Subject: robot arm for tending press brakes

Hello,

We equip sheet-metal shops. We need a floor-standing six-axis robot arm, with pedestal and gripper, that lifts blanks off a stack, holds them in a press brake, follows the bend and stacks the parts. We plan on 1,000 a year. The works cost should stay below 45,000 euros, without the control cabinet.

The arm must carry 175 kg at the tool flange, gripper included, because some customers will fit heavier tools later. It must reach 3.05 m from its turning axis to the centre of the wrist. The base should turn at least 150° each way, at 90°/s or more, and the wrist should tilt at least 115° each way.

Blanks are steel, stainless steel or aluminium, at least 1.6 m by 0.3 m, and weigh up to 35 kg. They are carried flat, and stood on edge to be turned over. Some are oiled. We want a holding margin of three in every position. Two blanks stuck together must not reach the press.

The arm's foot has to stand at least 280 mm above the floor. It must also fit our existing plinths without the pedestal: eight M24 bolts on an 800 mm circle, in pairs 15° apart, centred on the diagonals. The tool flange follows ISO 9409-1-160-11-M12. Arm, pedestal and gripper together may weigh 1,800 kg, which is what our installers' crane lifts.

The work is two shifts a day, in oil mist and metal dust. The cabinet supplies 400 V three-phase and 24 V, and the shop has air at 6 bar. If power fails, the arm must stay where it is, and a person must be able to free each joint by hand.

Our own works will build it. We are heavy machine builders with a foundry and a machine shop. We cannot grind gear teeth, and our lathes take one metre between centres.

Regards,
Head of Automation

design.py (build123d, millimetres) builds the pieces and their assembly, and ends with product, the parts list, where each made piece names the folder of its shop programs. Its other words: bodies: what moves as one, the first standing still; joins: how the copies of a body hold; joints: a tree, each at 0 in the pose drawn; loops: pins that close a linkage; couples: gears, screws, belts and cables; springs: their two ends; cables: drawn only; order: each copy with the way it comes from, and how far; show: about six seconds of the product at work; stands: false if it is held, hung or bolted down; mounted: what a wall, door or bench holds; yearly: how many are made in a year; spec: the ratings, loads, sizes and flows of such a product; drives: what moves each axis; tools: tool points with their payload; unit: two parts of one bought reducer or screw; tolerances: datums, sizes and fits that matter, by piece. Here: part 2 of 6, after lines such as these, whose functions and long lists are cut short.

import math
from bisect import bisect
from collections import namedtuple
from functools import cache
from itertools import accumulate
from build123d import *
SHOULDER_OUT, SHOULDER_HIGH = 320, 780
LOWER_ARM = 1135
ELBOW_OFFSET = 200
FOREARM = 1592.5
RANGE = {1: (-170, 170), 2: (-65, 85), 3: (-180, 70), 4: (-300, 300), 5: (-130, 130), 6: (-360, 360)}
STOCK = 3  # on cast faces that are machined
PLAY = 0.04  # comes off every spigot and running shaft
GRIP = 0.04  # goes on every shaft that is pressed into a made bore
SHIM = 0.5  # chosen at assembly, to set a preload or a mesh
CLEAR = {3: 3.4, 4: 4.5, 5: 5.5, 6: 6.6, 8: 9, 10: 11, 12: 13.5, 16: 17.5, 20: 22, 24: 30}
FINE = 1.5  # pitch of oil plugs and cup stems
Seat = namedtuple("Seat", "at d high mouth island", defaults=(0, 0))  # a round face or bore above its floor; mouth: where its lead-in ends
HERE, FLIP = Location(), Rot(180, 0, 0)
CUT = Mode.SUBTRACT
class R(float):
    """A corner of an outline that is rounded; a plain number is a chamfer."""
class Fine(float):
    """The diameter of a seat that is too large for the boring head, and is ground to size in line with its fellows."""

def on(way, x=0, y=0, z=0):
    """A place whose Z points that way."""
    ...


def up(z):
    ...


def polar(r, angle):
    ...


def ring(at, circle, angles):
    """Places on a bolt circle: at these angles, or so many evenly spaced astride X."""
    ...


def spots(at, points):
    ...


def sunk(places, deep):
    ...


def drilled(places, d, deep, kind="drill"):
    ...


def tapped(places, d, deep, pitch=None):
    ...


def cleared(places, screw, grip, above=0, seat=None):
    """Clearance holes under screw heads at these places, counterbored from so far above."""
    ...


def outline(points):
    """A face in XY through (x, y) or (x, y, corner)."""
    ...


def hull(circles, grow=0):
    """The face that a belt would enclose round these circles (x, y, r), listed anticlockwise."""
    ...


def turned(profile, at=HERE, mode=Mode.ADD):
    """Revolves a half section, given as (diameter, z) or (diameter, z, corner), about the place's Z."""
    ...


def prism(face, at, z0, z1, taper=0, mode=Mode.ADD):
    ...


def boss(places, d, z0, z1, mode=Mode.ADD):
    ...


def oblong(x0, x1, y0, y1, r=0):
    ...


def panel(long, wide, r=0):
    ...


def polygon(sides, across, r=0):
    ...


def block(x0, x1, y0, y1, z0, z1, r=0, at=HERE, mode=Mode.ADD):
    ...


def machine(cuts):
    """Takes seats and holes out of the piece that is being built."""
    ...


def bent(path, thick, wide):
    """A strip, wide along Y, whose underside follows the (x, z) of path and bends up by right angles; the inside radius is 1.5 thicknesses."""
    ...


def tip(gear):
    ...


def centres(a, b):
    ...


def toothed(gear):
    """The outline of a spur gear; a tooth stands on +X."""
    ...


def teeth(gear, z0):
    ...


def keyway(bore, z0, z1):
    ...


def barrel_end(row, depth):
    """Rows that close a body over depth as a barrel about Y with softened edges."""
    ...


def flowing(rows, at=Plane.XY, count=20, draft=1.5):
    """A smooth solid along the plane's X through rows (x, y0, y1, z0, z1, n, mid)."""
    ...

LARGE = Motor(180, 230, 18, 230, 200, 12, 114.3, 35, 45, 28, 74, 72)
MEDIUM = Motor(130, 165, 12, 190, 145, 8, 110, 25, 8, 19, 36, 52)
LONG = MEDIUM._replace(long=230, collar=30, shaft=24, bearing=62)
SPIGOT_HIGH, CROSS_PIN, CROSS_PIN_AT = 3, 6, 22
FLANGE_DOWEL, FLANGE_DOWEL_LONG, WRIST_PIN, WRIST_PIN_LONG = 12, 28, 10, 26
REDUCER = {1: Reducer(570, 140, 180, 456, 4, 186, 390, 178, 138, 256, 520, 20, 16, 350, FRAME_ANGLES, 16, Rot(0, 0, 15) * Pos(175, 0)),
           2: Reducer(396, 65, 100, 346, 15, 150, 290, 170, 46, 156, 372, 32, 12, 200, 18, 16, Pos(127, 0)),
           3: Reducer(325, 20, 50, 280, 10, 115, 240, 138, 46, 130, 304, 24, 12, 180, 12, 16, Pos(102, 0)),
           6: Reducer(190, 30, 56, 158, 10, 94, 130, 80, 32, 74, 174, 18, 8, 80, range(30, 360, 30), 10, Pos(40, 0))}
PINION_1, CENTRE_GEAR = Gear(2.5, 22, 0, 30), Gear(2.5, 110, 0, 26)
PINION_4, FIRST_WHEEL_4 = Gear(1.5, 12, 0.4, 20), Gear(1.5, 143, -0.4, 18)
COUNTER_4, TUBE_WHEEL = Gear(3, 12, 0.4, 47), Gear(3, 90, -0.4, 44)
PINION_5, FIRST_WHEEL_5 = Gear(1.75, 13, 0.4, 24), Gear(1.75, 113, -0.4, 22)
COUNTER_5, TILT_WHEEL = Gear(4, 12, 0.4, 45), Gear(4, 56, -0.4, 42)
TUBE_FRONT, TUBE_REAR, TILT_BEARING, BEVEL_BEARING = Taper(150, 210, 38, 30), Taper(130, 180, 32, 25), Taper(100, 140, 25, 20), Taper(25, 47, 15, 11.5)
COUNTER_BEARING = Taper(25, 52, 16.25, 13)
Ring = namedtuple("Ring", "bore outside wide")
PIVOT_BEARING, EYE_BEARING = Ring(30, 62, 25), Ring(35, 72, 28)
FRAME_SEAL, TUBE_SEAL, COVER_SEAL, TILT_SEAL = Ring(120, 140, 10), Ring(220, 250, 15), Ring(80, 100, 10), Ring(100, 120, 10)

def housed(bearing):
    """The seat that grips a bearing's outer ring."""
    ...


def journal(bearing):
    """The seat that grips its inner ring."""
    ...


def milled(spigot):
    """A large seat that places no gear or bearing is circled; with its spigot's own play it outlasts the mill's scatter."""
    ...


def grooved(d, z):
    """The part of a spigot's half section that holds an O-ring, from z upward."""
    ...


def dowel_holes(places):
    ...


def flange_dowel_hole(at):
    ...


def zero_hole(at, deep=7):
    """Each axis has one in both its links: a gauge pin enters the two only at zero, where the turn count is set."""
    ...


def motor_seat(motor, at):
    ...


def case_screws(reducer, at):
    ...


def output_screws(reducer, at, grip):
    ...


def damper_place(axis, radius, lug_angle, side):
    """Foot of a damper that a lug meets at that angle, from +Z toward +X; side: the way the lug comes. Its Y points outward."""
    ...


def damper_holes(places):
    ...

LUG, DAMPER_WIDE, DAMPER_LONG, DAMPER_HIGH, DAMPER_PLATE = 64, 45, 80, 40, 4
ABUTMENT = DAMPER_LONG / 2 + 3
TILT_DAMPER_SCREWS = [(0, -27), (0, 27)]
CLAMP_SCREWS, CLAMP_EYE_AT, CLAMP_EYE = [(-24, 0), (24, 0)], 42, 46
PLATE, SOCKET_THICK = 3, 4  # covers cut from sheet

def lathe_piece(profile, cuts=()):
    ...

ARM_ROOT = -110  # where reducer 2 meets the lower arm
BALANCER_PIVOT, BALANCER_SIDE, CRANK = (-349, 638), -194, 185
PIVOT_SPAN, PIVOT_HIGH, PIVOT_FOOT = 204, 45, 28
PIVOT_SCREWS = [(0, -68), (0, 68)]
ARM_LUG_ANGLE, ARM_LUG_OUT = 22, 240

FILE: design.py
# ---------------------------------------------------------------- lower arm

ALONG_ARM = Plane((0, 0, 0), x_dir=(0, 0, 1), z_dir=(1, 0, 0))  # rows: z, inner side, outer side, back, front
ROOT_RADIUS, HEAD_RADIUS, HEAD_SLOPE = 210, 155, 0.28
ARM_ROWS = [(-ROOT_RADIUS, 112, 272, -ROOT_RADIUS, ROOT_RADIUS, 5), (150, 114, 274, -178, 222, 5), (350, 130, 286, -138, 212, 5.5), (600, 156, 305, -148, 192, 5.5),
            (850, 190, 325, -146, 172, 5.5), (1000, 204, 336, -150, 160, 5), (LOWER_ARM + HEAD_RADIUS, 205, 332, -HEAD_RADIUS, HEAD_RADIUS, 5)]
ARM_WALL, ARM_FLANGE = 11, 35
ARM_HEAD = -200  # where reducer 3 meets the lower arm
ROOT_FACE, HEAD_FACE = on("-Y", y=ARM_ROOT), on("-Y", 0, ARM_HEAD, LOWER_ARM)
ROOT_SCREWS, HEAD_SCREWS = output_screws(REDUCER[2], ROOT_FACE, ARM_FLANGE), output_screws(REDUCER[3], HEAD_FACE, ARM_FLANGE)
TO_PIVOT = Vector(BALANCER_PIVOT[0] - SHOULDER_OUT, 0, BALANCER_PIVOT[1] - SHOULDER_HIGH)
EYE = Pos(TO_PIVOT.normalized() * CRANK) * on("-Y", y=BALANCER_SIDE)
EYE_SLOT, EAR_OUTER, EAR_INNER = 48, 80, 66
EYE_BORE = Seat(EYE * up(-EAR_INNER - 1), 44, EAR_INNER + EAR_OUTER + 2, EAR_INNER + EAR_OUTER + 1)
EYE_SHAFT_SCREWS = ring(up(EAR_OUTER + 8), 60, 2)
ARM_PADS = [on("-Y", 0, -298, 395), on("-Y", 0, -330, 853)]
ARM_PAD_THICK = 26
SYNC_PAD = on("+X", 188, -228, 700)
HEAD_LUG_OUT = 208
ROOT_LUG, HEAD_LUG = Rot(0, ARM_LUG_ANGLE, 0) * on("+Y", 0, -63, ARM_LUG_OUT), on("+Y", 0, -160, LOWER_ARM - HEAD_LUG_OUT)  # their tips
LUGS = [(ROOT_LUG, 47, 24, 108), (HEAD_LUG, 31, 100, 62)]  # height to the flared foot; width and depth of the rib behind it
LEDGE, LEDGE_SUNK, LEDGE_THICK = 20, 8, 16  # inside each joint face, where the arm is screwed down for machining
ARM_TIE_HOLES = drilled([hole for at, k in ((ROOT_FACE, 2), (HEAD_FACE, 3)) for hole in ring(at * up(LEDGE_SUNK + LEDGE_THICK), REDUCER[k].out_circle - 60 - LEDGE, 4)], 10, LEDGE_THICK + 1)
ARM_CUTS = [*(seat for at, k in ((ROOT_FACE, 2), (HEAD_FACE, 3)) for seat in (Seat(at * FLIP * up(5), REDUCER[k].carrier + 26, 4), Seat(at * FLIP, milled(REDUCER[k].carrier), 6, 5))),
            *cleared(ROOT_SCREWS + HEAD_SCREWS, 16, ARM_FLANGE, 4), Seat(EYE * up(EAR_OUTER), 90, 5), EYE_BORE, *drilled([EYE * up(EAR_OUTER + STOCK)], EYE_BORE.d - 0.5, EYE_BORE.mouth + 23),
            Seat(EYE * up(-EAR_INNER) * FLIP, 56, 24), *flange_dowel_hole(ROOT_FACE * REDUCER[2].dowel * FLIP), *flange_dowel_hole(HEAD_FACE * REDUCER[3].dowel * FLIP), *zero_hole(ROOT_LUG), *zero_hole(HEAD_LUG),
            *tapped([EYE * at for at in sunk(EYE_SHAFT_SCREWS, 8)], 8, 16), *ARM_TIE_HOLES, *tapped(ARM_PADS, 12, 20),
            *cleared([p for at in ARM_PADS for p in spots(at, CLAMP_SCREWS)], 6, ARM_PAD_THICK), *tapped([SYNC_PAD], 6, 20)]


def arm_body(inset):
    root, *middle, head = [(z, inner + inset, outer - inset, back + inset, front - inset, n, 0) for z, inner, outer, back, front, n in ARM_ROWS]
    crown = [(z, inner, outer - HEAD_SLOPE * (z - LOWER_ARM), *rest) for z, inner, outer, *rest in barrel_end((head[0] - inset, *head[1:]), inset - HEAD_RADIUS)]
    return flowing([*barrel_end((root[0] + inset, *root[1:]), ROOT_RADIUS - inset), *middle, *crown[::-1]], ALONG_ARM, 40)


def eye_slot(wall):
    shape = [(-320, 170 + wall), (-320, -240), (wall - 50, -240), (wall - 128, -35, R(100)), (wall - 150, 170 + wall)]
    prism(outline(shape), on("-Y", y=BALANCER_SIDE), -EYE_SLOT / 2 - wall, EYE_SLOT / 2 + wall, mode=CUT)


@cache
def lower_arm_skin():
    with BuildPart() as arm:
        add(arm_body(0))
        boss(ROOT_FACE, REDUCER[2].carrier + 20, -5 - STOCK, 30)
        boss(HEAD_FACE, REDUCER[3].carrier + 20, -5 - STOCK, 30)
        turned([(0, -80), (112, -80, R(12)), (112, EAR_OUTER + STOCK, R(10)), (0, EAR_OUTER + STOCK)], EYE)
        eye_slot(0)
        for lug, high, _, _ in LUGS:
            loft([panel(LUG + 2 * flare, DAMPER_LONG + 2 * flare, 6 + flare).moved(lug * up(z)) for z, flare in ((0, 0), (-high, 0), (-high - 20, 16), (-high - 30, 16))], ruled=True)
        for at in ARM_PADS:
            turned([(0, -18), (96, -18), (76, 0, R(4)), (0, 0)], at)
        prism(panel(56, 56, 6), SYNC_PAD, -14, 0)
    return arm.part


@cache
def lower_arm_room():
    with BuildPart() as room:
        add(arm_body(ARM_WALL))
        eye_slot(ARM_WALL)
        boss(EYE, 96, -100, 100, CUT)
        boss(ARM_PADS, 90, -ARM_PAD_THICK, 0, CUT)
        for lug, _, wide, deep in LUGS:
            prism(panel(600, wide), lug, -deep, 0, mode=CUT)
            turned([(0, -deep - 5), (46, -deep - 5), (32, -22, R(12)), (0, -22)], lug)  # cored, so that it freezes sound
        block(0, 260, -35, 35, 0, ARM_FLANGE + 30, at=ROOT_FACE, mode=CUT)  # feeds the root's flange from its riser
        for face, reducer in ((ROOT_FACE, REDUCER[2]), (HEAD_FACE, REDUCER[3])):
            boss(face, reducer.carrier + 10, 0, ARM_FLANGE + 2, CUT)
            bore, top = reducer.out_circle - 60, LEDGE_SUNK + LEDGE_THICK
            turned([(0, -20), (bore, -20), (bore, LEDGE_SUNK), (bore - 2 * LEDGE, LEDGE_SUNK), (bore - 2 * LEDGE, top), (bore, top), (bore, ARM_FLANGE + 2),
                    (reducer.out_circle + 34, ARM_FLANGE + 2), (reducer.out_circle + 40, 190), (0, 190)], face)
    return room.part


def make_lower_arm():
    with BuildPart() as arm:
        add(lower_arm_skin())
        add(lower_arm_room(), mode=CUT)
        machine(ARM_CUTS)
    return arm.part


HARNESS_CLAMP_PATH = [(-14, 0), (26, 0), (26, 74)]
CLAMP_GROMMET = on("+X", HARNESS_CLAMP_PATH[1][0] - PLATE, 0, CLAMP_EYE_AT)
CLINCH_NUTS, CLINCH_HOLE = spots(up(PLATE) * Rot(0, 0, 90), CLAMP_SCREWS), 8.7
HARNESS_CLAMP_CUTS = drilled(CLINCH_NUTS, CLINCH_HOLE, 6)


def make_harness_clamp():
    with BuildPart() as clamp:
        bent(HARNESS_CLAMP_PATH, PLATE, 66)
        boss(on("+X", z=CLAMP_EYE_AT), CLAMP_EYE, 0, 30, CUT)
        machine(HARNESS_CLAMP_CUTS)
    return clamp.part


def make_calibration_cover():
    with BuildPart() as cover:
        prism(panel(54, 54, 6), HERE, 0, PLATE)
        boss(HERE, CLEAR[6], 0, PLATE, CUT)
    return cover.part


# ---------------------------------------------------------------- balancer: z runs from its pivots toward the eye

BALANCER_BACK, BALANCER_FRONT, BALANCER_BOSS = -235, 310, 176
EYE_AT_REST = TO_PIVOT.length - CRANK
PISTON_FACE, PISTON_THICK, PISTON_STEP = BALANCER_BACK + 24, 16, 6
ROD, ROD_START, ROD_END, ROD_THREAD = 45, -120, 335, 24
Spring = namedtuple("Spring", "wire outer coils rest seat preload")  # rest: on the piston; seat: in the housing
# Together 15.5 kN with the arm upright and 32.3 kN after 194 mm of stroke
OUTER_SPRING = Spring(25, 294, 5.5, PISTON_FACE, 240, 165)
MIDDLE_SPRING = Spring(21, 234, 8, PISTON_FACE + PISTON_STEP, 268, 205)
INNER_SPRING = Spring(18, 182, 10, PISTON_FACE + 2 * PISTON_STEP, 280, 170)
SPRINGS = {"Outer spring": OUTER_SPRING, "Middle spring": MIDDLE_SPRING, "Inner spring": INNER_SPRING}
GUIDE_SPIGOT, GUIDE_FLANGE, GUIDE_BUSH = 80, 12, Ring(ROD, 50, 50)
END_PLATE_THICK = 12
JACK_HOLES = tapped(ring(up(END_PLATE_THICK), 140, 2), 12, 16)  # two long screws here take the springs' load off the eye
END_PLATE_SCREWS, GUIDE_SCREWS = ring(up(END_PLATE_THICK), 324, 8), ring(up(BALANCER_FRONT + GUIDE_FLANGE), 108, 6)
END_PLATE_CUTS = [*cleared(END_PLATE_SCREWS, 10, END_PLATE_THICK), *JACK_HOLES]
PIVOT_PINS = [on(way, y=side * BALANCER_BOSS) for way, side in (("-Y", -1), ("+Y", 1))]
PIVOT_PIN_SEAT = 50
BALANCER_VENTS = drilled(ring(up(BALANCER_FRONT), 200, 4), 8, 46)
BALANCER_CUTS = [Seat(on("-Z", z=BALANCER_BACK), 350, 4), Seat(up(BALANCER_FRONT), 176, 4), Seat(up(BALANCER_FRONT - 32), GUIDE_SPIGOT, 33, 32),
                 *(seat for at in PIVOT_PINS for seat in (Seat(at, 100, 4), Seat(at * up(-26), PIVOT_PIN_SEAT, 27, 26))),
                 *tapped([on("-Z", z=BALANCER_BACK) * at for at in sunk(END_PLATE_SCREWS, END_PLATE_THICK)], 10, 21), *tapped(sunk(GUIDE_SCREWS, GUIDE_FLANGE), 8, 16), *BALANCER_VENTS]


@cache
def balancer_housing_skin():
    with BuildPart() as housing:
        turned([(0, BALANCER_BACK - STOCK), (346, BALANCER_BACK - STOCK), (346, BALANCER_BACK + 32, R(6)), (328, BALANCER_BACK + 48, R(10)), (328, 250, R(100)), (225, 302, R(105)), (140, BALANCER_FRONT + STOCK), (0, BALANCER_FRONT + STOCK)])
        for at in PIVOT_PINS:
            turned([(0, -36), (130, -36), (88, STOCK), (0, STOCK)], at)
    return housing.part


@cache
def balancer_housing_room():
    seats = [(OUTER_SPRING.outer + 3, OUTER_SPRING.seat), (MIDDLE_SPRING.outer + 6, OUTER_SPRING.seat), (MIDDLE_SPRING.outer + 3, MIDDLE_SPRING.seat),
             (INNER_SPRING.outer + 6, MIDDLE_SPRING.seat), (INNER_SPRING.outer + 3, INNER_SPRING.seat)]
    return lathe_piece([(0, BALANCER_BACK - 30), (302, BALANCER_BACK - 30), (302, BALANCER_BACK + 50), (308, BALANCER_BACK + 60), (308, 220), *seats,
                        (GUIDE_SPIGOT - 2 * STOCK, INNER_SPRING.seat), (GUIDE_SPIGOT - 2 * STOCK, 340), (0, 340)])


def make_balancer_housing():
    with BuildPart() as housing:
        add(balancer_housing_skin())
        add(balancer_housing_room(), mode=CUT)
        machine(BALANCER_CUTS)
    return housing.part


def make_balancer_end_plate():
    with BuildPart() as plate:
        boss(HERE, 348, 0, END_PLATE_THICK)
        machine(END_PLATE_CUTS)
    return plate.part


GUIDE_TOP = BALANCER_FRONT + GUIDE_FLANGE
ROD_GUIDE = [(ROD + 2, 230, 1), (GUIDE_SPIGOT - PLAY, 230, 2), (GUIDE_SPIGOT - PLAY, BALANCER_FRONT), (128, BALANCER_FRONT, 0.5), (128, GUIDE_TOP, 1),
             (GUIDE_BUSH.outside, GUIDE_TOP, 1), (GUIDE_BUSH.outside, GUIDE_TOP - GUIDE_BUSH.wide), (ROD + 2, GUIDE_TOP - GUIDE_BUSH.wide)]
ROD_GUIDE_CUTS = cleared(GUIDE_SCREWS, 8, GUIDE_FLANGE)
PISTON_SPIGOTS = [(spring.outer - 2 * spring.wire - 3, spring.rest) for spring in SPRINGS.values()]
PISTON = [(CLEAR[20], ROD_START - 26), (44, ROD_START - 26), (44, PISTON_FACE - PISTON_THICK, 1), (296, PISTON_FACE - PISTON_THICK, 2), (296, PISTON_FACE, 1),
          *(corner for d, z in PISTON_SPIGOTS for corner in ((d, z), (d, z + PISTON_STEP, 1))), (84, PISTON_FACE + 3 * PISTON_STEP), (76, ROD_START + 10, 1),
          (ROD, ROD_START + 10, 1), (ROD, ROD_START), (CLEAR[20], ROD_START)]
PULL_ROD = [(0, ROD_START), (ROD - PLAY, ROD_START, 1), (ROD - PLAY, ROD_END, 2), (19.5, ROD_END), (19.5, ROD_END + 6), (ROD_THREAD, ROD_END + 6), (ROD_THREAD, ROD_END + 38, 2), (0, ROD_END + 38)]
PULL_ROD_CUTS = tapped([on("-Z", z=ROD_START)], 20, 42)
EYE_SHANK, EYE_WIDE = EYE_AT_REST - ROD_END, 36
ROD_EYE_CUTS = [Seat(up(-EYE_BEARING.wide / 2), housed(EYE_BEARING), 33, (EYE_WIDE + EYE_BEARING.wide) / 2), Seat(on("-X", -EYE_SHANK), 60, 4), *tapped([on("-X", -EYE_SHANK)], ROD_THREAD, 46)]
EYE_SHOULDER = EYE_BEARING.wide / 2 + 0.1  # shaft and spacer place the bearing from the ears' machined faces, whatever the cast slot measures
EYE_SHAFT = [(0, 2 - EAR_INNER), (EYE_BEARING.bore - PLAY / 2, 2 - EAR_INNER, 2), (EYE_BEARING.bore - PLAY / 2, EYE_SHOULDER), (EYE_BORE.d - PLAY / 2, EYE_SHOULDER, 1), (EYE_BORE.d - PLAY / 2, EAR_OUTER),
             (78, EAR_OUTER, 0.5), (78, EAR_OUTER + 8, 1), (0, EAR_OUTER + 8)]
EYE_SHAFT_CUTS = cleared(EYE_SHAFT_SCREWS, 8, 8)
EYE_SPACER = [(EYE_BEARING.bore + GRIP, -EAR_INNER - 6, 0.5), (52, -EAR_INNER - 6, 0.5), (52, -EAR_INNER, 0.5), (EYE_BORE.d + GRIP, -EAR_INNER),
              (EYE_BORE.d + GRIP, -EYE_SHOULDER, 1), (EYE_BEARING.bore + GRIP, -EYE_SHOULDER, 0.5)]  # its bore closes to size as it is pressed in
PIVOT_JOURNAL = PIVOT_BEARING.bore - PLAY / 2
PIVOT_PIN = [(0, -22), (PIVOT_PIN_SEAT + 1.5 * GRIP, -22, 1), (PIVOT_PIN_SEAT + 1.5 * GRIP, 0), (58, 0), (58, 2, 0.5), (38, 2), (38, 3.8), (PIVOT_JOURNAL, 3.8), (PIVOT_JOURNAL, 30, 1.5), (0, 30)]
PIVOT_BLOCK_WIDE = 50
PIVOT_SEAT = PIVOT_BLOCK_WIDE / 2 - PIVOT_BEARING.wide - 1
PIVOT_BLOCK_FOOT = on("+X", PIVOT_HIGH) * Rot(0, 0, 90)
PIVOT_BLOCK_CUTS = [Seat(up(PIVOT_BLOCK_WIDE / 2), 96, 4), Seat(up(PIVOT_SEAT), housed(PIVOT_BEARING), PIVOT_BEARING.wide + 2, PIVOT_BEARING.wide + 1), Seat(up(PIVOT_SEAT - 4), 55, 5), Seat(PIVOT_BLOCK_FOOT, 190, 4),
                    *cleared(spots(PIVOT_BLOCK_FOOT * FLIP * up(PIVOT_FOOT), PIVOT_SCREWS), 16, PIVOT_FOOT, 5)]


def make_rod_guide():
    return lathe_piece(ROD_GUIDE, ROD_GUIDE_CUTS)


def make_piston():
    return lathe_piece(PISTON)


def make_pull_rod():
    return lathe_piece(PULL_ROD, PULL_ROD_CUTS)


def rod_eye_skin():
    with BuildPart() as eye:
        turned([(0, -EYE_WIDE / 2), (96, -EYE_WIDE / 2, R(4)), (100, 0), (96, EYE_WIDE / 2, R(4)), (0, EYE_WIDE / 2)])
        turned([(0, 38), (33, 38), (33, 70), (ROD - 1, 100), (ROD - 1, EYE_SHANK + 2), (0, EYE_SHANK + 3.5)], on("-X"))
    return eye.part


def rod_eye_room():
    return lathe_piece([(0, -40), (60, -40), (64, -EYE_WIDE / 2), (66, 0), (64, EYE_WIDE / 2), (60, 40), (0, 40)])


def make_rod_eye():
    with BuildPart() as eye:
        add(rod_eye_skin())
        add(rod_eye_room(), mode=CUT)
        machine(ROD_EYE_CUTS)
    return eye.part


def make_eye_shaft():
    return lathe_piece(EYE_SHAFT, EYE_SHAFT_CUTS)


def make_eye_spacer():
    return lathe_piece(EYE_SPACER)


def make_pivot_pin():
    return lathe_piece(PIVOT_PIN)

def pivot_block_skin():
    shoulder, sole = PIVOT_HIGH - PIVOT_FOOT - STOCK, PIVOT_HIGH + STOCK
    shape = outline([(sole, -88, R(3)), (sole, 88, R(3)), (shoulder, 88, R(6)), (shoulder, 46, R(6)), (-46, 46, R(44)), (-46, -46, R(44)), (shoulder, -46, R(6)), (shoulder, -88, R(6))])
    with BuildPart() as pillow:
        prism(shape, HERE, 0, PIVOT_BLOCK_WIDE / 2 - 1, taper=2)
        prism(shape, HERE, 0, 1 - PIVOT_BLOCK_WIDE / 2, taper=2)
        turned([(0, 0), (80, 0), (74, PIVOT_BLOCK_WIDE / 2 + STOCK), (0, PIVOT_BLOCK_WIDE / 2 + STOCK)])
    return pillow.part


def make_pivot_block():
    with BuildPart() as pillow:
        add(pivot_block_skin())
        machine(PIVOT_BLOCK_CUTS)
    return pillow.part


def spring_fitted(spring):
    return spring.seat - spring.rest - STROKE


def coil(spring):
    with BuildPart() as tube:
        boss(HERE, spring.outer, 0, spring_fitted(spring))
        boss(HERE, spring.outer - 2 * spring.wire, 0, spring_fitted(spring), CUT)
    return tube.part


def make_outer_spring():
    return coil(OUTER_SPRING)


def make_middle_spring():
    return coil(MIDDLE_SPRING)


def make_inner_spring():
    return coil(INNER_SPRING)


# ---------------------------------------------------------------- countershafts of axes 4 and 5

# Each runs in two taper roller bearings, shimmed to no end play, whose cups sit in eccentric bushes. A hexagon rod through the hollow shaft joins the two
# and stands out of the cover: with the case closed it is turned until the last mesh just runs free at its tightest place, and a nut clamps the outer bush.
BUSH, BUSH_THROW, BUSH_BACK, BUSH_WALL, CAGE_ROOM = 62, 0.1, -7, 8, 2.5  # z = 0 is the cup's back
BUSH_STEM, BUSH_STEM_END, BUSH_THREAD, BUSH_GROOVE = 16, -25, 13, -5
BUSH_ROD, BUSH_ROD_LONG = 8, 150
BUSH_OUTSIDE, BUSH_HEXAGON = BUSH - PLAY / 2, BUSH_ROD + 2 * PLAY
BUSH_ROD_ENDS = [(0, 0), (10, 0, 2), (10, BUSH_ROD_LONG, 2), (0, BUSH_ROD_LONG)]
TAKE_UP_4, TAKE_UP_5 = 0.1, 0.15  # by so much the last stages stand closer than their pitch circles: their backlash is set between 0.02 and 0.15
EASE = BUSH_THROW  # and by so much the first stages stand wider, so that no setting leaves them less than 0.075
CUP_SEAT = Seat(Pos(BUSH_THROW, 0), COUNTER_BEARING.outside - GRIP / 2, COUNTER_BEARING.cup + 1, COUNTER_BEARING.cup)
BUSH_INSIDE = [(BUSH_OUTSIDE, COUNTER_BEARING.cup, 0.5), (45, COUNTER_BEARING.cup), (45, -CAGE_ROOM), (BUSH_ROD, -CAGE_ROOM)]
ECCENTRIC_BUSH = [(BUSH_ROD, BUSH_BACK), (BUSH_OUTSIDE, BUSH_BACK, 1), *BUSH_INSIDE]
SETTING_BUSH = [(BUSH_ROD, BUSH_STEM_END), (BUSH_STEM, BUSH_STEM_END, 1), (BUSH_STEM, BUSH_BACK), (BUSH_OUTSIDE, BUSH_BACK, 0.5), *grooved(BUSH_OUTSIDE, BUSH_GROOVE), *BUSH_INSIDE]
# The pinion's teeth run on, turned down, as a spline in the first wheel, which is pressed cold on their ground crests.
Spline = namedtuple("Spline", "bore crest pilot long")
SPLINE_4, SPLINE_5 = Spline(34, 39, 41, 26), Spline(45.5, 52, 54, 24)
WHEEL_HUB, PILOT_LONG = 72, 7


def counter_cups(gear, spline):
    """The backs of a countershaft's two cups, from where its teeth start."""
    return [up(-COUNTER_BEARING.wide), up(gear.wide + spline.long + PLATE + SHIM + COUNTER_BEARING.wide) * FLIP]


def bush_places(shaft, gear, spline):
    """The shaft's X lies on the line of centres; the throw stands across it, in the middle of its range."""
    return [shaft * Rot(0, 0, 90) * Pos(-BUSH_THROW, 0) * cup for cup in counter_cups(gear, spline)]


def bush_seat(at, deep):
    return Seat(at * up(BUSH_BACK), BUSH, deep + 1, deep)


def nut_place(bush):
    return bush * up(BUSH_BACK - BUSH_WALL) * FLIP


def stem_hole(bush):
    return [Seat(nut_place(bush), 36, 5), *drilled([nut_place(bush)], BUSH_STEM + 0.5, BUSH_WALL + 1)]


def cup_bush(profile):
    with BuildPart() as piece:
        turned(profile)
        machine([CUP_SEAT])
        prism(polygon(6, BUSH_HEXAGON), Rot(0, 0, 30), profile[0][1], 0, mode=CUT)
    return piece.part


def make_eccentric_bush():
    return cup_bush(ECCENTRIC_BUSH)


def make_setting_bush():
    return cup_bush(SETTING_BUSH)


def make_bush_rod():
    with BuildPart() as rod:
        prism(polygon(6, BUSH_ROD), Rot(0, 0, 30), 0, BUSH_ROD_LONG)
        turned(BUSH_ROD_ENDS, mode=Mode.INTERSECT)
    return rod.part


def make_wheel_washer():
    with BuildPart() as washer:
        boss(HERE, 56, 0, PLATE)
        boss(HERE, COUNTER_BEARING.bore + 0.3, 0, PLATE, CUT)
    return washer.part


# ---------------------------------------------------------------- elbow housing, axes 3 and 4

ELBOW_ROWS = [(-125, -110, 110, 10, 312, 2.6, 200), (0, -116, 116, -105, 322, 3, 200), (100, -120, 120, -72, 329, 3, 200), (220, -129, 129, 8, 335, 2.5, 200), (310, -137, 137, 62, 337, 2, 200)]
ELBOW_HOLLOW = [(-112, -96, 96, 40, 300, 2.6, 200), (0, -104, 104, -40, 310, 3, 200), (100, -108, 108, -56, 317, 3, 200), (200, -115, 115, 10, 322, 2.5, 200), (250, -117, 117, 46, 322, 2.2, 200)]
AXIS_4 = on("+X", z=ELBOW_OFFSET)
REDUCER_3, MOTOR_3 = on("-Y", y=ARM_HEAD), on("-Y", y=120) * Rot(0, 0, 90)
ELBOW_BARREL = [(0, -153), (328, -153), (328, -118, R(6)), (304, -104, R(10)), (296, -60, R(60)), (250, 40, R(100)), (244, 118), (0, 118)]
MOTOR_3_PADS = [(MOTOR_3 * FLIP, 184), *((at, 44) for at in ring(MOTOR_3 * FLIP, LARGE.circle, 4))]
MOTOR_3_BOSS, MOTOR_3_BOSS_DEEP = 30, 38  # keep the motor's screw holes blind to the oil
ELBOW_FRONT, GEAR_CASE_FACE, GEAR_CASE_FLOOR = 345, -186, -130
FRONT_CUP, REAR_CUP = 272, -103
GEAR_CASE = on("-X", GEAR_CASE_FACE, 0, ELBOW_OFFSET)  # its Y points down
COUNTER_4_ANGLE = 30
COUNTER_4_AT = polar(centres(COUNTER_4, TUBE_WHEEL) - TAKE_UP_4, COUNTER_4_ANGLE)
PINION_4_AT = tuple(Vector(COUNTER_4_AT) + Vector(polar(centres(PINION_4, FIRST_WHEEL_4) + EASE, 45)))[:2]
GEAR_CASE_OUTLINE = [(0, 0, 156), (*COUNTER_4_AT, 128), (*PINION_4_AT, 88)]
GEAR_CASE_RIM, GEAR_COVER_HIGH, MOTOR_4_FACE = 16, 48, 80
GEAR_CASE_SCREWS = [*ring(HERE, 296, (120, 155, 190, 225, 260, 295)), *ring(Pos(*COUNTER_4_AT), 240, (322,)), Pos(142, -73), Pos(31, 172), Pos(117, 206)]
MOTOR_BOSS_SCREWS = ring(Pos(*PINION_4_AT), 158, (0, 90))
GEAR_CASE_DOWELS = [*ring(HERE, 296, (207,)), *ring(Pos(*PINION_4_AT), 160, (45,))]
MOTOR_4 = GEAR_CASE * Pos(*PINION_4_AT, MOTOR_4_FACE) * FLIP * Rot(0, 0, 180)
COUNTER_4_START = -52  # of its teeth, from the case's face
BUSHES_4 = bush_places(Pos(*COUNTER_4_AT, COUNTER_4_START) * Rot(0, 0, COUNTER_4_ANGLE), COUNTER_4, SPLINE_4)
ZERO_3 = on("+Y", 0, -128, -HEAD_LUG_OUT)
ELBOW_DAMPERS = [damper_place(Pos(0, -165), HEAD_LUG_OUT, 180 - end, side) for end, side in zip(RANGE[3], (1, -1))]
HOSE_PAD = Pos(90, -20, 338)
HOSE_PAD_SCREWS = [(-40, 0), (40, 0)]
HARNESS_PAD = Pos(-158, 0, ELBOW_OFFSET) * Rot(35, 0, 0) * up(168)
ELBOW_PLUGS = [*(Rot(0, turn, 0) * on("-Z", 0, 70, -128) for turn in (0, -45)), on("+Z", 215, 0, 340), on("+X", GEAR_CASE_FLOOR + 14, 215, -4)]
ELBOW_EARS = [Pos(-151, 0, 366), Pos(-151, 214, -60)]  # for slings and clamps
EAR_HOLES = drilled([ear * at for at in (on("+X", 24), on("+Y", -13, 18)) for ear in ELBOW_EARS], 10, 48)
ELBOW_CUTS = [Seat(REDUCER_3 * up(-REDUCER[3].back), 331, 44), Seat(REDUCER_3 * up(-117), Fine(REDUCER[3].body), 68, 67), *tapped(sunk(case_screws(REDUCER[3], REDUCER_3), 30), 12, 24),
              *(Seat(at, d + 6, 4) for at, d in MOTOR_3_PADS), *motor_seat(LARGE, MOTOR_3)[1:],
              Seat(AXIS_4 * up(ELBOW_FRONT), 290, 4), Seat(AXIS_4 * up(ELBOW_FRONT - TUBE_SEAL.wide), TUBE_SEAL.outside, 16, TUBE_SEAL.wide),
              Seat(AXIS_4 * up(FRONT_CUP), Fine(housed(TUBE_FRONT)), 34, 32), Seat(GEAR_CASE * Pos(80, 60), 530, 4), Seat(AXIS_4 * up(REAR_CUP) * FLIP, Fine(housed(TUBE_REAR)), 28, 27),
              bush_seat(GEAR_CASE * BUSHES_4[0], 19.25), *zero_hole(ZERO_3, 22), *zero_hole(Pos(ELBOW_FRONT - 11, 0, ELBOW_OFFSET + 142)),
              *tapped([GEAR_CASE * at for at in GEAR_CASE_SCREWS], 6, 15), *damper_holes(ELBOW_DAMPERS), *tapped(spots(HOSE_PAD, HOSE_PAD_SCREWS), 8, 15),
              *tapped([GEAR_CASE * at for at in MOTOR_BOSS_SCREWS], 6, 17), *dowel_holes([GEAR_CASE * at for at in GEAR_CASE_DOWELS]), *tapped([HARNESS_PAD], 8, 12), *tapped(ELBOW_PLUGS, 16, 28, FINE), *EAR_HOLES]


@cache
def elbow_housing_skin():
    with BuildPart() as housing:
        add(flowing(ELBOW_ROWS, draft=0))
        turned(ELBOW_BARREL, on("+Y"))
        for at, d in MOTOR_3_PADS:
            boss(at, d - 1, -4, STOCK)
        turned([(0, 270), (262, 270), (284, 296, R(12)), (284, ELBOW_FRONT + STOCK), (0, ELBOW_FRONT + STOCK)], AXIS_4)
        prism(hull(GEAR_CASE_OUTLINE), GEAR_CASE, GEAR_CASE_FACE - GEAR_CASE_FLOOR - 14, STOCK)
        boss(GEAR_CASE * Pos(*COUNTER_4_AT), 86, -84, -60)
        prism(oblong(-16, 16, -60, 16, 12), ZERO_3, -20, 0)
        feet = [(at * Pos(0, side * end * ABUTMENT)).position for at, side in zip(ELBOW_DAMPERS, (1, -1)) for end in (-1, 1)]
        prism(outline([(foot.X, foot.Z) for foot in feet]), on("-Y"), 112, DAMPER_WIDE / 2 - feet[0].Y)  # one block backs both dampers
        prism(panel(130, 76, 10), HOSE_PAD, -30, 0)
        boss([*ELBOW_PLUGS[:3], HARNESS_PAD], 34, -20, 0)
        for ear in ELBOW_EARS:
            prism(panel(44, 44, 10), ear * on("+Y"), -16, 16)
    return housing.part


@cache
def elbow_housing_room():
    with BuildPart() as gearbox_3:
        turned([(0, -175), (274, -175), (274, -86), (266, -86), (260, -56), (222, 40), (218, 90, R(10)), (100, 90), (100, 145), (0, 145)], on("+Y"))
        boss(AXIS_4, 160, -200, 200, CUT)
        boss(ring(MOTOR_3, LARGE.circle, 4), MOTOR_3_BOSS, 0, MOTOR_3_BOSS_DEEP, CUT)
    with BuildPart() as room:
        add(flowing(ELBOW_HOLLOW, draft=0))
        turned(ELBOW_BARREL, on("+Y"), CUT)
        boss(AXIS_4, 206, -140, -90, CUT)
        prism(panel(120, 40, 10), HOSE_PAD, -28, 0, mode=CUT)
        turned([(0, -140), (174, -140), (174, REAR_CUP - STOCK), (166, REAR_CUP - STOCK), (166, -80), (140, -70), (140, 243), (194, 243), (194, FRONT_CUP + STOCK), (204, FRONT_CUP + STOCK),
                (204, FRONT_CUP + 32), (230, FRONT_CUP + 32), (230, 370), (0, 370)], AXIS_4)
        prism(hull(GEAR_CASE_OUTLINE, -GEAR_CASE_RIM), GEAR_CASE, GEAR_CASE_FACE - GEAR_CASE_FLOOR, 20)
        add(gearbox_3.part)
    return room.part


def make_elbow_housing():
    with BuildPart() as housing:
        add(elbow_housing_skin())
        add(elbow_housing_room(), mode=CUT)
        machine(ELBOW_CUTS)
    return housing.part


ELBOW_COVER_EARS = [Pos(0, -166), Pos(PINION_4_AT[0], 258)]  # for slings and clamps
COVER_EAR_HOLES = drilled(sunk(ELBOW_COVER_EARS, -30), 10, 24)
COVER_BUSH_DEEP = 19
ELBOW_COVER_CUTS = [Seat(Pos(80, 60) * FLIP, 530, 4), Seat(up(GEAR_COVER_HIGH - COVER_SEAL.wide), COVER_SEAL.outside, 11, COVER_SEAL.wide), Seat(up(30), COVER_SEAL.bore + 4, 9), bush_seat(BUSHES_4[1], COVER_BUSH_DEEP), *stem_hole(BUSHES_4[1]),
                    Seat(Pos(*PINION_4_AT, MOTOR_4_FACE), 180, 4), *motor_seat(MEDIUM, Pos(*PINION_4_AT, MOTOR_4_FACE) * FLIP)[1:], *cleared(sunk(GEAR_CASE_SCREWS, -GEAR_COVER_HIGH), 6, GEAR_COVER_HIGH),
                    *cleared([end for at in MOTOR_BOSS_SCREWS for end in (at * up(MOTOR_4_FACE), at * FLIP)], 6, MOTOR_4_FACE / 2), *dowel_holes([at * FLIP for at in GEAR_CASE_DOWELS]), *COVER_EAR_HOLES]


def elbow_cover_skin():
    with BuildPart() as cover:
        prism(hull(GEAR_CASE_OUTLINE, 1), HERE, -STOCK, GEAR_COVER_HIGH, taper=1.5)
        fillet(cover.edges().group_by(Axis.Z)[-1], 2)
        turned([(0, 30), (176, 30), (173.2, MOTOR_4_FACE + STOCK), (0, MOTOR_4_FACE + STOCK)], Pos(*PINION_4_AT))
        turned([(0, 30), (88, 30), (80, 58, R(3)), (0, 58)], Pos(*COUNTER_4_AT))
        for ear in ELBOW_COVER_EARS:
            turned([(0, 8), (36, 8), (33, 28, R(3)), (0, 28)], ear)
    return cover.part


def elbow_cover_room():
    with BuildPart() as room:
        prism(hull(GEAR_CASE_OUTLINE, 1 - GEAR_CASE_RIM), HERE, -10, 40, taper=1.5)
        boss(HERE, 120, 32, 50, CUT)
        boss(Pos(*COUNTER_4_AT), 85, BUSHES_4[1].position.Z - BUSH_BACK - COVER_BUSH_DEEP, 50, CUT)
        boss(Pos(*PINION_4_AT), 100, 30, MOTOR_4_FACE + 10)
    return room.part


def make_elbow_cover():
    with BuildPart() as cover:
        add(elbow_cover_skin())
        add(elbow_cover_room(), mode=CUT)
        machine(ELBOW_COVER_CUTS)
    return cover.part


# The gears of axes 4 and 5
# Their flanks run as hardened; the bushes and the first stages' backlash take the run-out
SLEEVE, PINION_4_SLEEVE, SLEEVE_FLOOR, PINION_NECK, NECK_BLEND, PINION_4_TEETH_AT = 32, 36, 38, 15.2, 8, 58
PINION_4_NECK = [(PINION_4_SLEEVE, 37), (PINION_NECK, 47, R(NECK_BLEND)), (PINION_NECK, PINION_4_TEETH_AT)]  # 235 MPa in bending at the peak torque
PINION_4_BLANK = [(LONG.shaft, LONG.collar_long, 0.5), (PINION_4_SLEEVE, LONG.collar_long, 1), *PINION_4_NECK,
                  (tip(PINION_4), PINION_4_TEETH_AT), (tip(PINION_4), PINION_4_TEETH_AT + PINION_4.wide), (0, PINION_4_TEETH_AT + PINION_4.wide), (0, LONG.shaft_long + 0.5), (LONG.shaft, LONG.shaft_long + 0.5)]
PINION_4_CUTS = drilled([on("+X", PINION_4_SLEEVE / 2, 0, CROSS_PIN_AT)], CROSS_PIN, PINION_4_SLEEVE + 2, "ream")


def countershaft_blank(gear, spline):
    track, pilot, bore = journal(COUNTER_BEARING), spline.pilot + GRIP, BUSH_ROD + 3
    step, shoulder = gear.wide + PILOT_LONG - 0.5, gear.wide + spline.long
    return [(bore, -15), (track, -15, 1), (track, 0), (tip(gear), 0), (tip(gear), gear.wide), (pilot, gear.wide), (pilot, step, 0.5), (spline.crest, step), (spline.crest, shoulder, 1),
            (track, shoulder), (track, shoulder + PLATE + 15, 1), (bore, shoulder + PLATE + 15)]


def wheel_blank(gear, spline):
    start = spline.long - gear.wide
    return [(spline.pilot, 0, 0.5), (WHEEL_HUB, 0, 0.5), (WHEEL_HUB, start), (tip(gear), start), (tip(gear), spline.long), (spline.bore, spline.long, 0.5), (spline.bore, PILOT_LONG), (spline.pilot, PILOT_LONG)]


def splined(pinion, spline):
    """The section that a broach adds to the wheel's bore."""
    return (Face(toothed(pinion)) & Face(Wire.make_circle(spline.crest / 2 + 0.25))).faces()[0]


COUNTERSHAFT_4, COUNTERSHAFT_5 = countershaft_blank(COUNTER_4, SPLINE_4), countershaft_blank(COUNTER_5, SPLINE_5)
FIRST_WHEEL_4_BLANK, FIRST_WHEEL_5_BLANK = wheel_blank(FIRST_WHEEL_4, SPLINE_4), wheel_blank(FIRST_WHEEL_5, SPLINE_5)
WHEEL_4_WINDOWS = [Seat(at, 56, 22) for at in ring(up(7), 138, 6)]  # lighten the arm
WHEEL_5_WINDOWS = [Seat(at, 48, 26) for at in ring(up(1), 126, 6)]
PINION_1_BLANK = [(LARGE.shaft, LARGE.collar_long, 0.5), (tip(PINION_1), LARGE.collar_long), (tip(PINION_1), LARGE.collar_long + PINION_1.wide), (LARGE.shaft, LARGE.collar_long + PINION_1.wide, 0.5)]


def make_pinion_1():
    with BuildPart() as pinion:
        turned(PINION_1_BLANK)
        keyway(LARGE.shaft, LARGE.collar_long, LARGE.collar_long + PINION_1.wide)
        teeth(PINION_1, LARGE.collar_long)
    return pinion.part


def first_wheel(gear, pinion, spline, windows):
    with BuildPart() as wheel:
        turned(wheel_blank(gear, spline))
        prism(splined(pinion, spline), HERE, 0, spline.long, mode=CUT)
        teeth(gear, spline.long - gear.wide)
        machine(windows)
    return wheel.part


def make_first_wheel_4():
    return first_wheel(FIRST_WHEEL_4, COUNTER_4, SPLINE_4, WHEEL_4_WINDOWS)


def make_first_wheel_5():
    return first_wheel(FIRST_WHEEL_5, COUNTER_5, SPLINE_5, WHEEL_5_WINDOWS)


def make_pinion_4():
    with BuildPart() as pinion:
        turned(PINION_4_BLANK)
        machine(PINION_4_CUTS)
        teeth(PINION_4, PINION_4_TEETH_AT)
    return pinion.part


def run_on(pinion, spline):
    return pinion._replace(wide=pinion.wide + spline.long)


def splined_shaft(pinion, spline):
    with BuildPart() as shaft:
        turned(countershaft_blank(pinion, spline))
        teeth(run_on(pinion, spline), 0)
    return shaft.part


def make_countershaft_4():
    return splined_shaft(COUNTER_4, SPLINE_4)


def make_countershaft_5():
    return splined_shaft(COUNTER_5, SPLINE_5)


# ---------------------------------------------------------------- arm tube: z runs along axis 4 from above axis 3

TUBE_START, TUBE_END, TUBE_WEB, TUBE_WEB_THICK = 350, 1220, 386, 12
TUBE_SKIRT, TUBE_FLANGE = 282, 240
TUBE_ROLL = -15  # the side cover looks a little upward
LINER, LINER_WALL, LINER_START, LINER_END = 63, 3, -244, 800  # the leads of motors 5 and 6 twist in a plastic pipe, which grips them only at its far end
TUBE_BORE, SHAFT_BORE = LINER - 0.2, 70
SHAFT_END, SHAFT_FLANGE, SHAFT_CIRCLE, WHEEL_CIRCLE, WHEEL_GRIP = -142, 22, 194, 102, 24
WHEEL_COLLAR = REAR_CUP - TUBE_REAR.wide - SHIM
WHEEL_BACK = WHEEL_COLLAR - TUBE_WHEEL.wide
# The journal is a piece of its own, as the whole tube is longer than the lathe
TUBE_SHAFT = [(SHAFT_BORE, SHAFT_END), (journal(TUBE_REAR), SHAFT_END, 1), (journal(TUBE_REAR), -96), (TUBE_REAR.bore - 34, -60), (TUBE_REAR.bore - 34, FRONT_CUP - 44), (journal(TUBE_FRONT), FRONT_CUP - 4),
              (journal(TUBE_FRONT), FRONT_CUP + TUBE_FRONT.wide), (170, FRONT_CUP + TUBE_FRONT.wide), (170, TUBE_START - SHAFT_FLANGE), (TUBE_SEAL.bore - PLAY, TUBE_START - SHAFT_FLANGE, 2), (TUBE_SEAL.bore - PLAY, TUBE_START, 0.5), (SHAFT_BORE, TUBE_START)]
WHEEL_CLOCK = Rot(0, 0, -COUNTER_4_ANGLE - TUBE_ROLL)  # the dowel lies under the first wheel's rim, and a straight driver passes that to every screw
SHAFT_SCREWS, WHEEL_SCREWS = ring(on("-Z", z=TUBE_START - SHAFT_FLANGE), SHAFT_CIRCLE, 16), ring(WHEEL_CLOCK * on("-Z", z=SHAFT_END - WHEEL_GRIP), WHEEL_CIRCLE, range(45, 316, 27))
SHAFT_DOWEL, WHEEL_DOWEL = Pos(SHAFT_CIRCLE / 2, 0, TUBE_START), WHEEL_CLOCK * Pos(WHEEL_CIRCLE / 2, 0, SHAFT_END)
TUBE_SHAFT_CUTS = [*cleared(SHAFT_SCREWS, 10, SHAFT_FLANGE), *tapped(sunk(WHEEL_SCREWS, WHEEL_GRIP), 12, 30), *flange_dowel_hole(SHAFT_DOWEL), *flange_dowel_hole(WHEEL_DOWEL * FLIP)]
TUBE_WHEEL_BLANK = [(TUBE_BORE, -238, 3), (COVER_SEAL.bore, -238, 2), (COVER_SEAL.bore, WHEEL_BACK), (tip(TUBE_WHEEL), WHEEL_BACK), (tip(TUBE_WHEEL), WHEEL_COLLAR),
                    (journal(TUBE_REAR) + PLAY, WHEEL_COLLAR, 1), (journal(TUBE_REAR) + PLAY, SHAFT_END), (TUBE_BORE, SHAFT_END, 2)]
TUBE_WHEEL_OILWAYS = drilled(ring(up(WHEEL_COLLAR), 210, 4), 10, TUBE_WHEEL.wide + 1)
TUBE_WHEEL_WINDOWS = [Seat(at, 50, TUBE_WHEEL.wide + 2) for at in ring(on("-Z", z=WHEEL_COLLAR + 0.2), 190, 8)]
TUBE_WHEEL_CUTS = [*cleared(WHEEL_SCREWS, 12, WHEEL_GRIP, SHAFT_END - WHEEL_GRIP - WHEEL_BACK), *TUBE_WHEEL_OILWAYS, *TUBE_WHEEL_WINDOWS, *flange_dowel_hole(WHEEL_DOWEL)]
WRIST_SPIGOT, WRIST_FLANGE, WRIST_CIRCLE, WRIST_WASHER = 190, 22, 214, Ring(13, 24, 2.5)
WRIST_SCREWS = ring(Rot(0, 0, -TUBE_ROLL) * on("-Z", z=TUBE_END - WRIST_FLANGE), WRIST_CIRCLE, 12)
FLANGE_BACK = Seat(on("-Z", z=TUBE_END - WRIST_FLANGE), 246, 10, island=189)
WRIST_DOWEL = Rot(0, 0, 90 - TUBE_ROLL) * Pos(WRIST_CIRCLE / 2, 0, TUBE_END)
SIDE_WINDOW, SIDE_COVER_SCREWS = on("-X", -140, 0, 512), [(0, -52), (0, 52)]
TUBE_POST = Rot(0, 0, 31) * on("-X", -104, 0, 775)
TIE_HOLES = drilled(ring(on("-Z", z=TUBE_START), 100, 6), 10, 38)  # clamping holes
ARM_TUBE_CUTS = [Seat(on("-Z", z=TUBE_START - 3), 286, 4, island=130), Seat(on("-Z", z=TUBE_START), milled(TUBE_SEAL.bore), 4, 3, 130), *tapped(sunk(SHAFT_SCREWS, SHAFT_FLANGE), 10, 26),
                 Seat(up(TUBE_END + 4), 246, 4), Seat(up(TUBE_END), 246, 5, island=WRIST_SPIGOT - PLAY), FLANGE_BACK, *cleared(WRIST_SCREWS, 12, WRIST_FLANGE),
                 *flange_dowel_hole(SHAFT_DOWEL * FLIP), *zero_hole(Rot(0, 0, 90 - TUBE_ROLL) * on("+X", 141, 0, TUBE_START + 12)),
                 *drilled([WRIST_DOWEL], WRIST_PIN, 28, "ream"), *tapped(spots(SIDE_WINDOW, SIDE_COVER_SCREWS), 6, 20), *tapped([TUBE_POST], 12, 24), *TIE_HOLES,
                 Seat(on("-Z", z=TUBE_WEB + 1), LINER + 0.2, TUBE_WEB_THICK + 2, TUBE_WEB_THICK + 1)]


def oval(long, wide):
    return Face(Wire([Edge.make_ellipse(long / 2, wide / 2)])).moved(Rot(0, 0, 90))


@cache
def arm_tube_skin():
    with BuildPart() as tube:
        turned([(0, TUBE_START - 6), (TUBE_SKIRT, TUBE_START - 6), (278, 500, R(900)), (250, 728, R(26)), (196, 748, R(24)), (184, 980, R(3000)), (188, TUBE_END - WRIST_FLANGE - 2),
                (TUBE_FLANGE, TUBE_END - WRIST_FLANGE - 2, R(2)), (TUBE_FLANGE, TUBE_END + 7), (0, TUBE_END + 7)])
        prism(oval(140, 104), SIDE_WINDOW, -24, 0)
        turned([(0, -16), (48, -16), (34, 0), (0, 0)], TUBE_POST)
    return tube.part


@cache
def arm_tube_room():
    with BuildPart() as room:
        turned([(0, 320), (140, 320), (140, TUBE_WEB - TUBE_WEB_THICK), (56, TUBE_WEB - TUBE_WEB_THICK), (56, TUBE_WEB), (256, TUBE_WEB, R(10)), (254, 500, R(900)), (227, 715, R(18)), (174, 735, R(30)),
                (164, 980), (171, 1060), (171, 1250), (0, 1250)])
        prism(oval(84, 70), SIDE_WINDOW, -40, 15)
    return room.part


def make_arm_tube():
    with BuildPart() as tube:
        add(arm_tube_skin())
        add(arm_tube_room(), mode=CUT)
        machine(ARM_TUBE_CUTS)
    return tube.part


def make_tube_shaft():
    return lathe_piece(TUBE_SHAFT, TUBE_SHAFT_CUTS)


def make_tube_wheel():
    with BuildPart() as wheel:
        turned(TUBE_WHEEL_BLANK)
        machine(TUBE_WHEEL_CUTS)
        teeth(TUBE_WHEEL, WHEEL_BACK)
    return wheel.part


def make_cable_liner():
    with BuildPart() as liner:
        boss(HERE, LINER, LINER_START, LINER_END)
        boss(HERE, LINER - 2 * LINER_WALL, LINER_START, LINER_END, CUT)
    return liner.part


def make_side_cover():
    with BuildPart() as cover:
        prism(oval(136, 100), HERE, 0, PLATE)
        boss(spots(HERE, SIDE_COVER_SCREWS), CLEAR[6], 0, PLATE, CUT)
    return cover.part


# ---------------------------------------------------------------- wrist, from its centre

WRIST_BACK = TUBE_END - FOREARM
WRIST_ROWS = [(WRIST_BACK - STOCK, -120, 120, -120, 120, 2, 0), (-335, -122, 120, -120, 120, 2.2, 0), (-265, -132, 122, -121, 121, 3, 0), (-170, -137, 122, -123, 123, 4, 0), (-30, -134, 122, -118, 118, 5, 0)]
FORK_GAP, THROAT_TIP, THROAT_OFFSET = 101, -156, 112
THROAT_ANGLE = 180 - RANGE[5][1]
COUNTER_5_X = TAKE_UP_5 - centres(COUNTER_5, TILT_WHEEL)
BEVEL_X = COUNTER_5_X - centres(PINION_5, FIRST_WHEEL_5) - EASE
BEVEL_MOUNT = 92  # from motor 5's face to the apex
MOTOR_5 = on("+X", BEVEL_X - BEVEL_MOUNT)
LEFT, RIGHT = on("+Y"), on("-Y")
GEAR_CHEEK, CABLE_CHEEK = [(0, 0, 134), (BEVEL_X, 0, 100)], [(0, 0, 124), (-120, 0, 100)]
GEAR_FACE, GEAR_FLOOR, CABLE_FACE = 166, 119, 138  # the gear side is 28 wider, for straight teeth that bear the rated load
TILT_SIDE, TILT_CUP = 92, 112
TILT_CUP_SEAT = TILT_BEARING.outside - 0.1  # the aluminium outgrows the cup by 0.07 at 70 C
TILT_SHOULDER, TILT_CAGE_ROOM = 132, 5
TILT_SEAL_AT = TILT_CUP - TILT_CAGE_ROOM - TILT_SEAL.wide
# The cable side's bearing runs in grease between two seals, filled through one port until it comes out of the other
TRUNNION_SEAL_AT, GREASE_BOSS, GREASE_BOSS_TOP = 139, 164, 149
GREASE_PORTS = [RIGHT * Rot(0, 0, angle) * on("+X", CABLE_CHEEK[0][2], 0, TILT_CUP - 2) for angle in (-60, 60)]
CABLE_WEB = 132  # behind its bearing the right cheek is solid up to here, against the thrust of the two taper bearings
LEAD_WAY = [(-362, -98, R(8)), (-300, -112), (-250, -122), (-205, -122, R(6)), (-205, -145), (-136, -145), (-182, -105, R(8)), (-182, -70, R(8)), (-362, -70, R(8))]
LEAD_CLIP = RIGHT * Pos(-135, 14, CABLE_WEB) * Rot(0, 0, 30)  # aims motor 6's lead past the bearing's boss
TILT_TEETH_AT, COUNTER_5_AT, PINION_5_AT = 121, 119.5, 165.5
BUSHES_5 = bush_places(Pos(COUNTER_5_X, 0, COUNTER_5_AT), COUNTER_5, SPLINE_5)
ZERO_5, ZERO_6 = RIGHT * Pos(100, 0), Rot(0, 0, 80)
GEAR_COVER_SCREWS = [*ring(HERE, 253, (-90, -54, -18, 18, 54, 90)), *ring(Pos(BEVEL_X, 0), 185, (100, 153, 207, 260))]
CABLE_COVER_SCREWS = [*ring(HERE, 232, (-90, -30, 30, 90)), *ring(Pos(-120, 0), 184, (130, 230))]
GEAR_COVER_DOWELS = [*ring(HERE, 253, (0,)), *ring(Pos(BEVEL_X, 0), 185, (180,))]
CARTRIDGE, CARTRIDGE_FLANGE, CARTRIDGE_TOP, CARTRIDGE_NOSE = 100, 128, 129, 145
CARTRIDGE_SCREWS = ring(up(CARTRIDGE_TOP), 114, 4)
TILT_DAMPERS = [Rot(0, side * RANGE[5][1], 0) * on("+Z" if side > 0 else "-Z", 132, 0, -side * THROAT_OFFSET) for side in (-1, 1)]
TILT_DAMPER_HOLES = [hole for at in TILT_DAMPERS for hole in spots(at, TILT_DAMPER_SCREWS)]
WRIST_HOLES = [on(way, -352, side * 105, z) for way, side in (("+Y", 1), ("-Y", -1)) for z in (-52, 52)]  # plugged after machining
WRIST_TIE_HOLES = drilled(sunk(WRIST_HOLES, -11), 10, 54)  # clamping holes
WRIST_CUTS = [Seat(on("-X", WRIST_BACK), 246, 4), Seat(on("-X", WRIST_BACK + 5), milled(WRIST_SPIGOT), 6, 5), *tapped(ring(on("-X", WRIST_BACK), WRIST_CIRCLE, 12), 12, 35),
              *drilled([on("-X", WRIST_BACK, 0, WRIST_CIRCLE / 2)], WRIST_PIN, 16, "ream"), *motor_seat(MEDIUM, MOTOR_5),
              Seat(LEFT * Pos(-105, 0, GEAR_FACE), 490, 4), Seat(RIGHT * up(CABLE_FACE), 450, 4, island=GREASE_BOSS + 20),
              *(Seat(side * up(TILT_CUP), Fine(TILT_CUP_SEAT), deep + 1, deep) for side, deep in ((LEFT, 21), (RIGHT, GREASE_BOSS_TOP - TILT_CUP))),
              *(seat for side in (LEFT, RIGHT) for seat in (Seat(side * up(TILT_CUP - TILT_CAGE_ROOM), TILT_SHOULDER, TILT_CAGE_ROOM + 1), Seat(side * up(TILT_SEAL_AT - 1), TILT_SEAL.outside, 12, 11))),
              Seat(LEFT * Pos(BEVEL_X, 0, GEAR_FLOOR), 138, 4), Seat(LEFT * Pos(BEVEL_X, 0, 94), CARTRIDGE, 26, GEAR_FLOOR - 94),
              bush_seat(LEFT * BUSHES_5[0], 17.75), *zero_hole(ZERO_5 * up(109), 10), *tapped(GREASE_PORTS, 10, 10, 1), *drilled(GREASE_PORTS, 5.5, 60), *tapped([LEAD_CLIP], 6, 13),
              *tapped([LEFT * up(GEAR_FACE) * at for at in GEAR_COVER_SCREWS] + [RIGHT * up(CABLE_FACE) * at for at in CABLE_COVER_SCREWS], 6, 16), *tapped(TILT_DAMPER_HOLES, 6, 12),
              *tapped([LEFT * Pos(BEVEL_X, 0) * at for at in sunk(CARTRIDGE_SCREWS, CARTRIDGE_TOP - GEAR_FLOOR)], 6, 13),
              *dowel_holes([LEFT * up(GEAR_FACE) * at for at in GEAR_COVER_DOWELS]), *WRIST_TIE_HOLES]


@cache
def wrist_fork_skin():
    slope, apex = math.tan(math.radians(THROAT_ANGLE)), -THROAT_OFFSET / math.sin(math.radians(THROAT_ANGLE))
    throat = [(x, side * (apex - x) * slope) for x, side in ((-300, 1), (THROAT_TIP, 1), (THROAT_TIP, -1), (-300, -1))]
    with BuildPart() as fork:
        add(flowing(WRIST_ROWS))
        prism(hull(GEAR_CHEEK), LEFT, 70, GEAR_FACE + STOCK)
        prism(hull(CABLE_CHEEK), RIGHT, 70, CABLE_FACE + STOCK)
        prism(outline([*throat, (200, -200), (200, 200)]), RIGHT, -FORK_GAP, FORK_GAP, mode=CUT)
        turned([(0, FORK_GAP - 12), (74, FORK_GAP - 12), (98, FORK_GAP + 1), (0, FORK_GAP + 1)], LEFT * Pos(COUNTER_5_X, 0))  # floor of the bush seat
        for side in (LEFT, RIGHT):
            turned([(0, TILT_SEAL_AT), (146, TILT_SEAL_AT), (160, FORK_GAP + 1), (0, FORK_GAP + 1)], side)
        boss(RIGHT, GREASE_BOSS, CABLE_FACE, GREASE_BOSS_TOP)
    return fork.part

@cache
def wrist_fork_room():
    chamber = outline([(-310, -120), (-276, -120), (-178, 0, R(12)), (-276, 120), (-310, 120)])
    with BuildPart() as room:
        prism(chamber, LEFT, -28, 88)  # holds the bevel gears and their oil
        prism(chamber, RIGHT, 38, 96)
        boss(on("-X"), 216, 0, 310, Mode.INTERSECT)
        prism(hull(GEAR_CHEEK, -15), LEFT, GEAR_FLOOR - 5, GEAR_FACE + 20)
        prism(hull(CABLE_CHEEK, -16), RIGHT, 109, 160)
        boss(LEFT, 164, 100, TILT_CUP + 21, CUT)
        boss(RIGHT, GREASE_BOSS, 100, GREASE_BOSS_TOP, CUT)
        boss(GREASE_PORTS, 18, -50, 0, CUT)
        block(-220, 0, -120, 120, FORK_GAP, CABLE_WEB, at=RIGHT, mode=CUT)
        boss(LEFT * Pos(BEVEL_X, 0), 134, 100, GEAR_FLOOR + STOCK, CUT)
        for side in (LEFT, RIGHT):
            turned([(0, 80), (114, 80), (114, TILT_CUP + STOCK), (134, TILT_CUP + STOCK), (134, 150), (0, 150)], side)
        turned([(0, -26), (103, -26, R(12)), (103, 96), (94, 96), (94, 140), (0, 140)], LEFT * Pos(BEVEL_X, 0))
        turned([(0, -70), (174, -70), (174, -STOCK), (46, -STOCK), (46, 60), (0, 60)], MOTOR_5)
        prism(outline(LEAD_WAY), HERE, -16, 16)  # way of motor 6's cable, outside motor 5's O-ring
    return room.part


def make_wrist_fork():
    with BuildPart() as fork:
        add(wrist_fork_skin())
        add(wrist_fork_room(), mode=CUT)
        machine(WRIST_CUTS)
    return fork.part


COVER_GRIP, WRIST_COVER_HIGH, CABLE_COVER_HIGH = 12, 36, 38
WRIST_PLUGS = spots(up(WRIST_COVER_HIGH), [(-20, -80), (-20, 80)])
COVER_HOLDER = Pos(-105, -50, CABLE_COVER_HIGH)
WRIST_COVER_CUTS = [Seat(Pos(-105, 0) * FLIP, 490, 4), bush_seat(up(-GEAR_FACE) * BUSHES_5[1], 21.25), *stem_hole(up(-GEAR_FACE) * BUSHES_5[1]),
                    *cleared(sunk(GEAR_COVER_SCREWS, -COVER_GRIP), 6, COVER_GRIP + STOCK, 25, 18), *dowel_holes([at * FLIP for at in GEAR_COVER_DOWELS]), *tapped(WRIST_PLUGS, 16, 14, FINE)]
CABLE_COVER_CUTS = [Seat(Pos(-48, 0) * FLIP, 352, 4), *cleared(sunk(CABLE_COVER_SCREWS, -COVER_GRIP), 6, COVER_GRIP + STOCK, 27, 18), *tapped([COVER_HOLDER], 8, 14)]


def domed_cover(shape, high, edge):
    with BuildPart() as cover:
        prism(hull(shape), HERE, -STOCK, high, taper=3)
        fillet(cover.edges().group_by(Axis.Z)[-1], edge)
    return cover.part


def wrist_gear_cover_skin():
    with BuildPart() as cover:
        add(domed_cover(GEAR_CHEEK, WRIST_COVER_HIGH, 18))
        turned([(0, 28), (112, 28), (80, 59, R(6)), (0, 59)], Pos(COUNTER_5_X, 0))
    return cover.part


def wrist_gear_cover_room():
    with BuildPart() as room:
        prism(hull([(0, 0, 108), (COUNTER_5_X, 0, 105)]), HERE, -STOCK, 28, taper=3)
        prism(hull([(COUNTER_5_X, 0, 80), (BEVEL_X, 0, 72)]), HERE, -STOCK, 28, taper=3)
        turned([(0, 20), (BUSH - 2 * STOCK, 20), (BUSH - 3 * STOCK, 46), (0, 46)], Pos(COUNTER_5_X, 0))
    return room.part


def make_wrist_gear_cover():
    with BuildPart() as cover:
        add(wrist_gear_cover_skin())
        add(wrist_gear_cover_room(), mode=CUT)
        machine(WRIST_COVER_CUTS)
    return cover.part


def wrist_cable_cover_skin():
    return domed_cover(CABLE_CHEEK, CABLE_COVER_HIGH, 28)
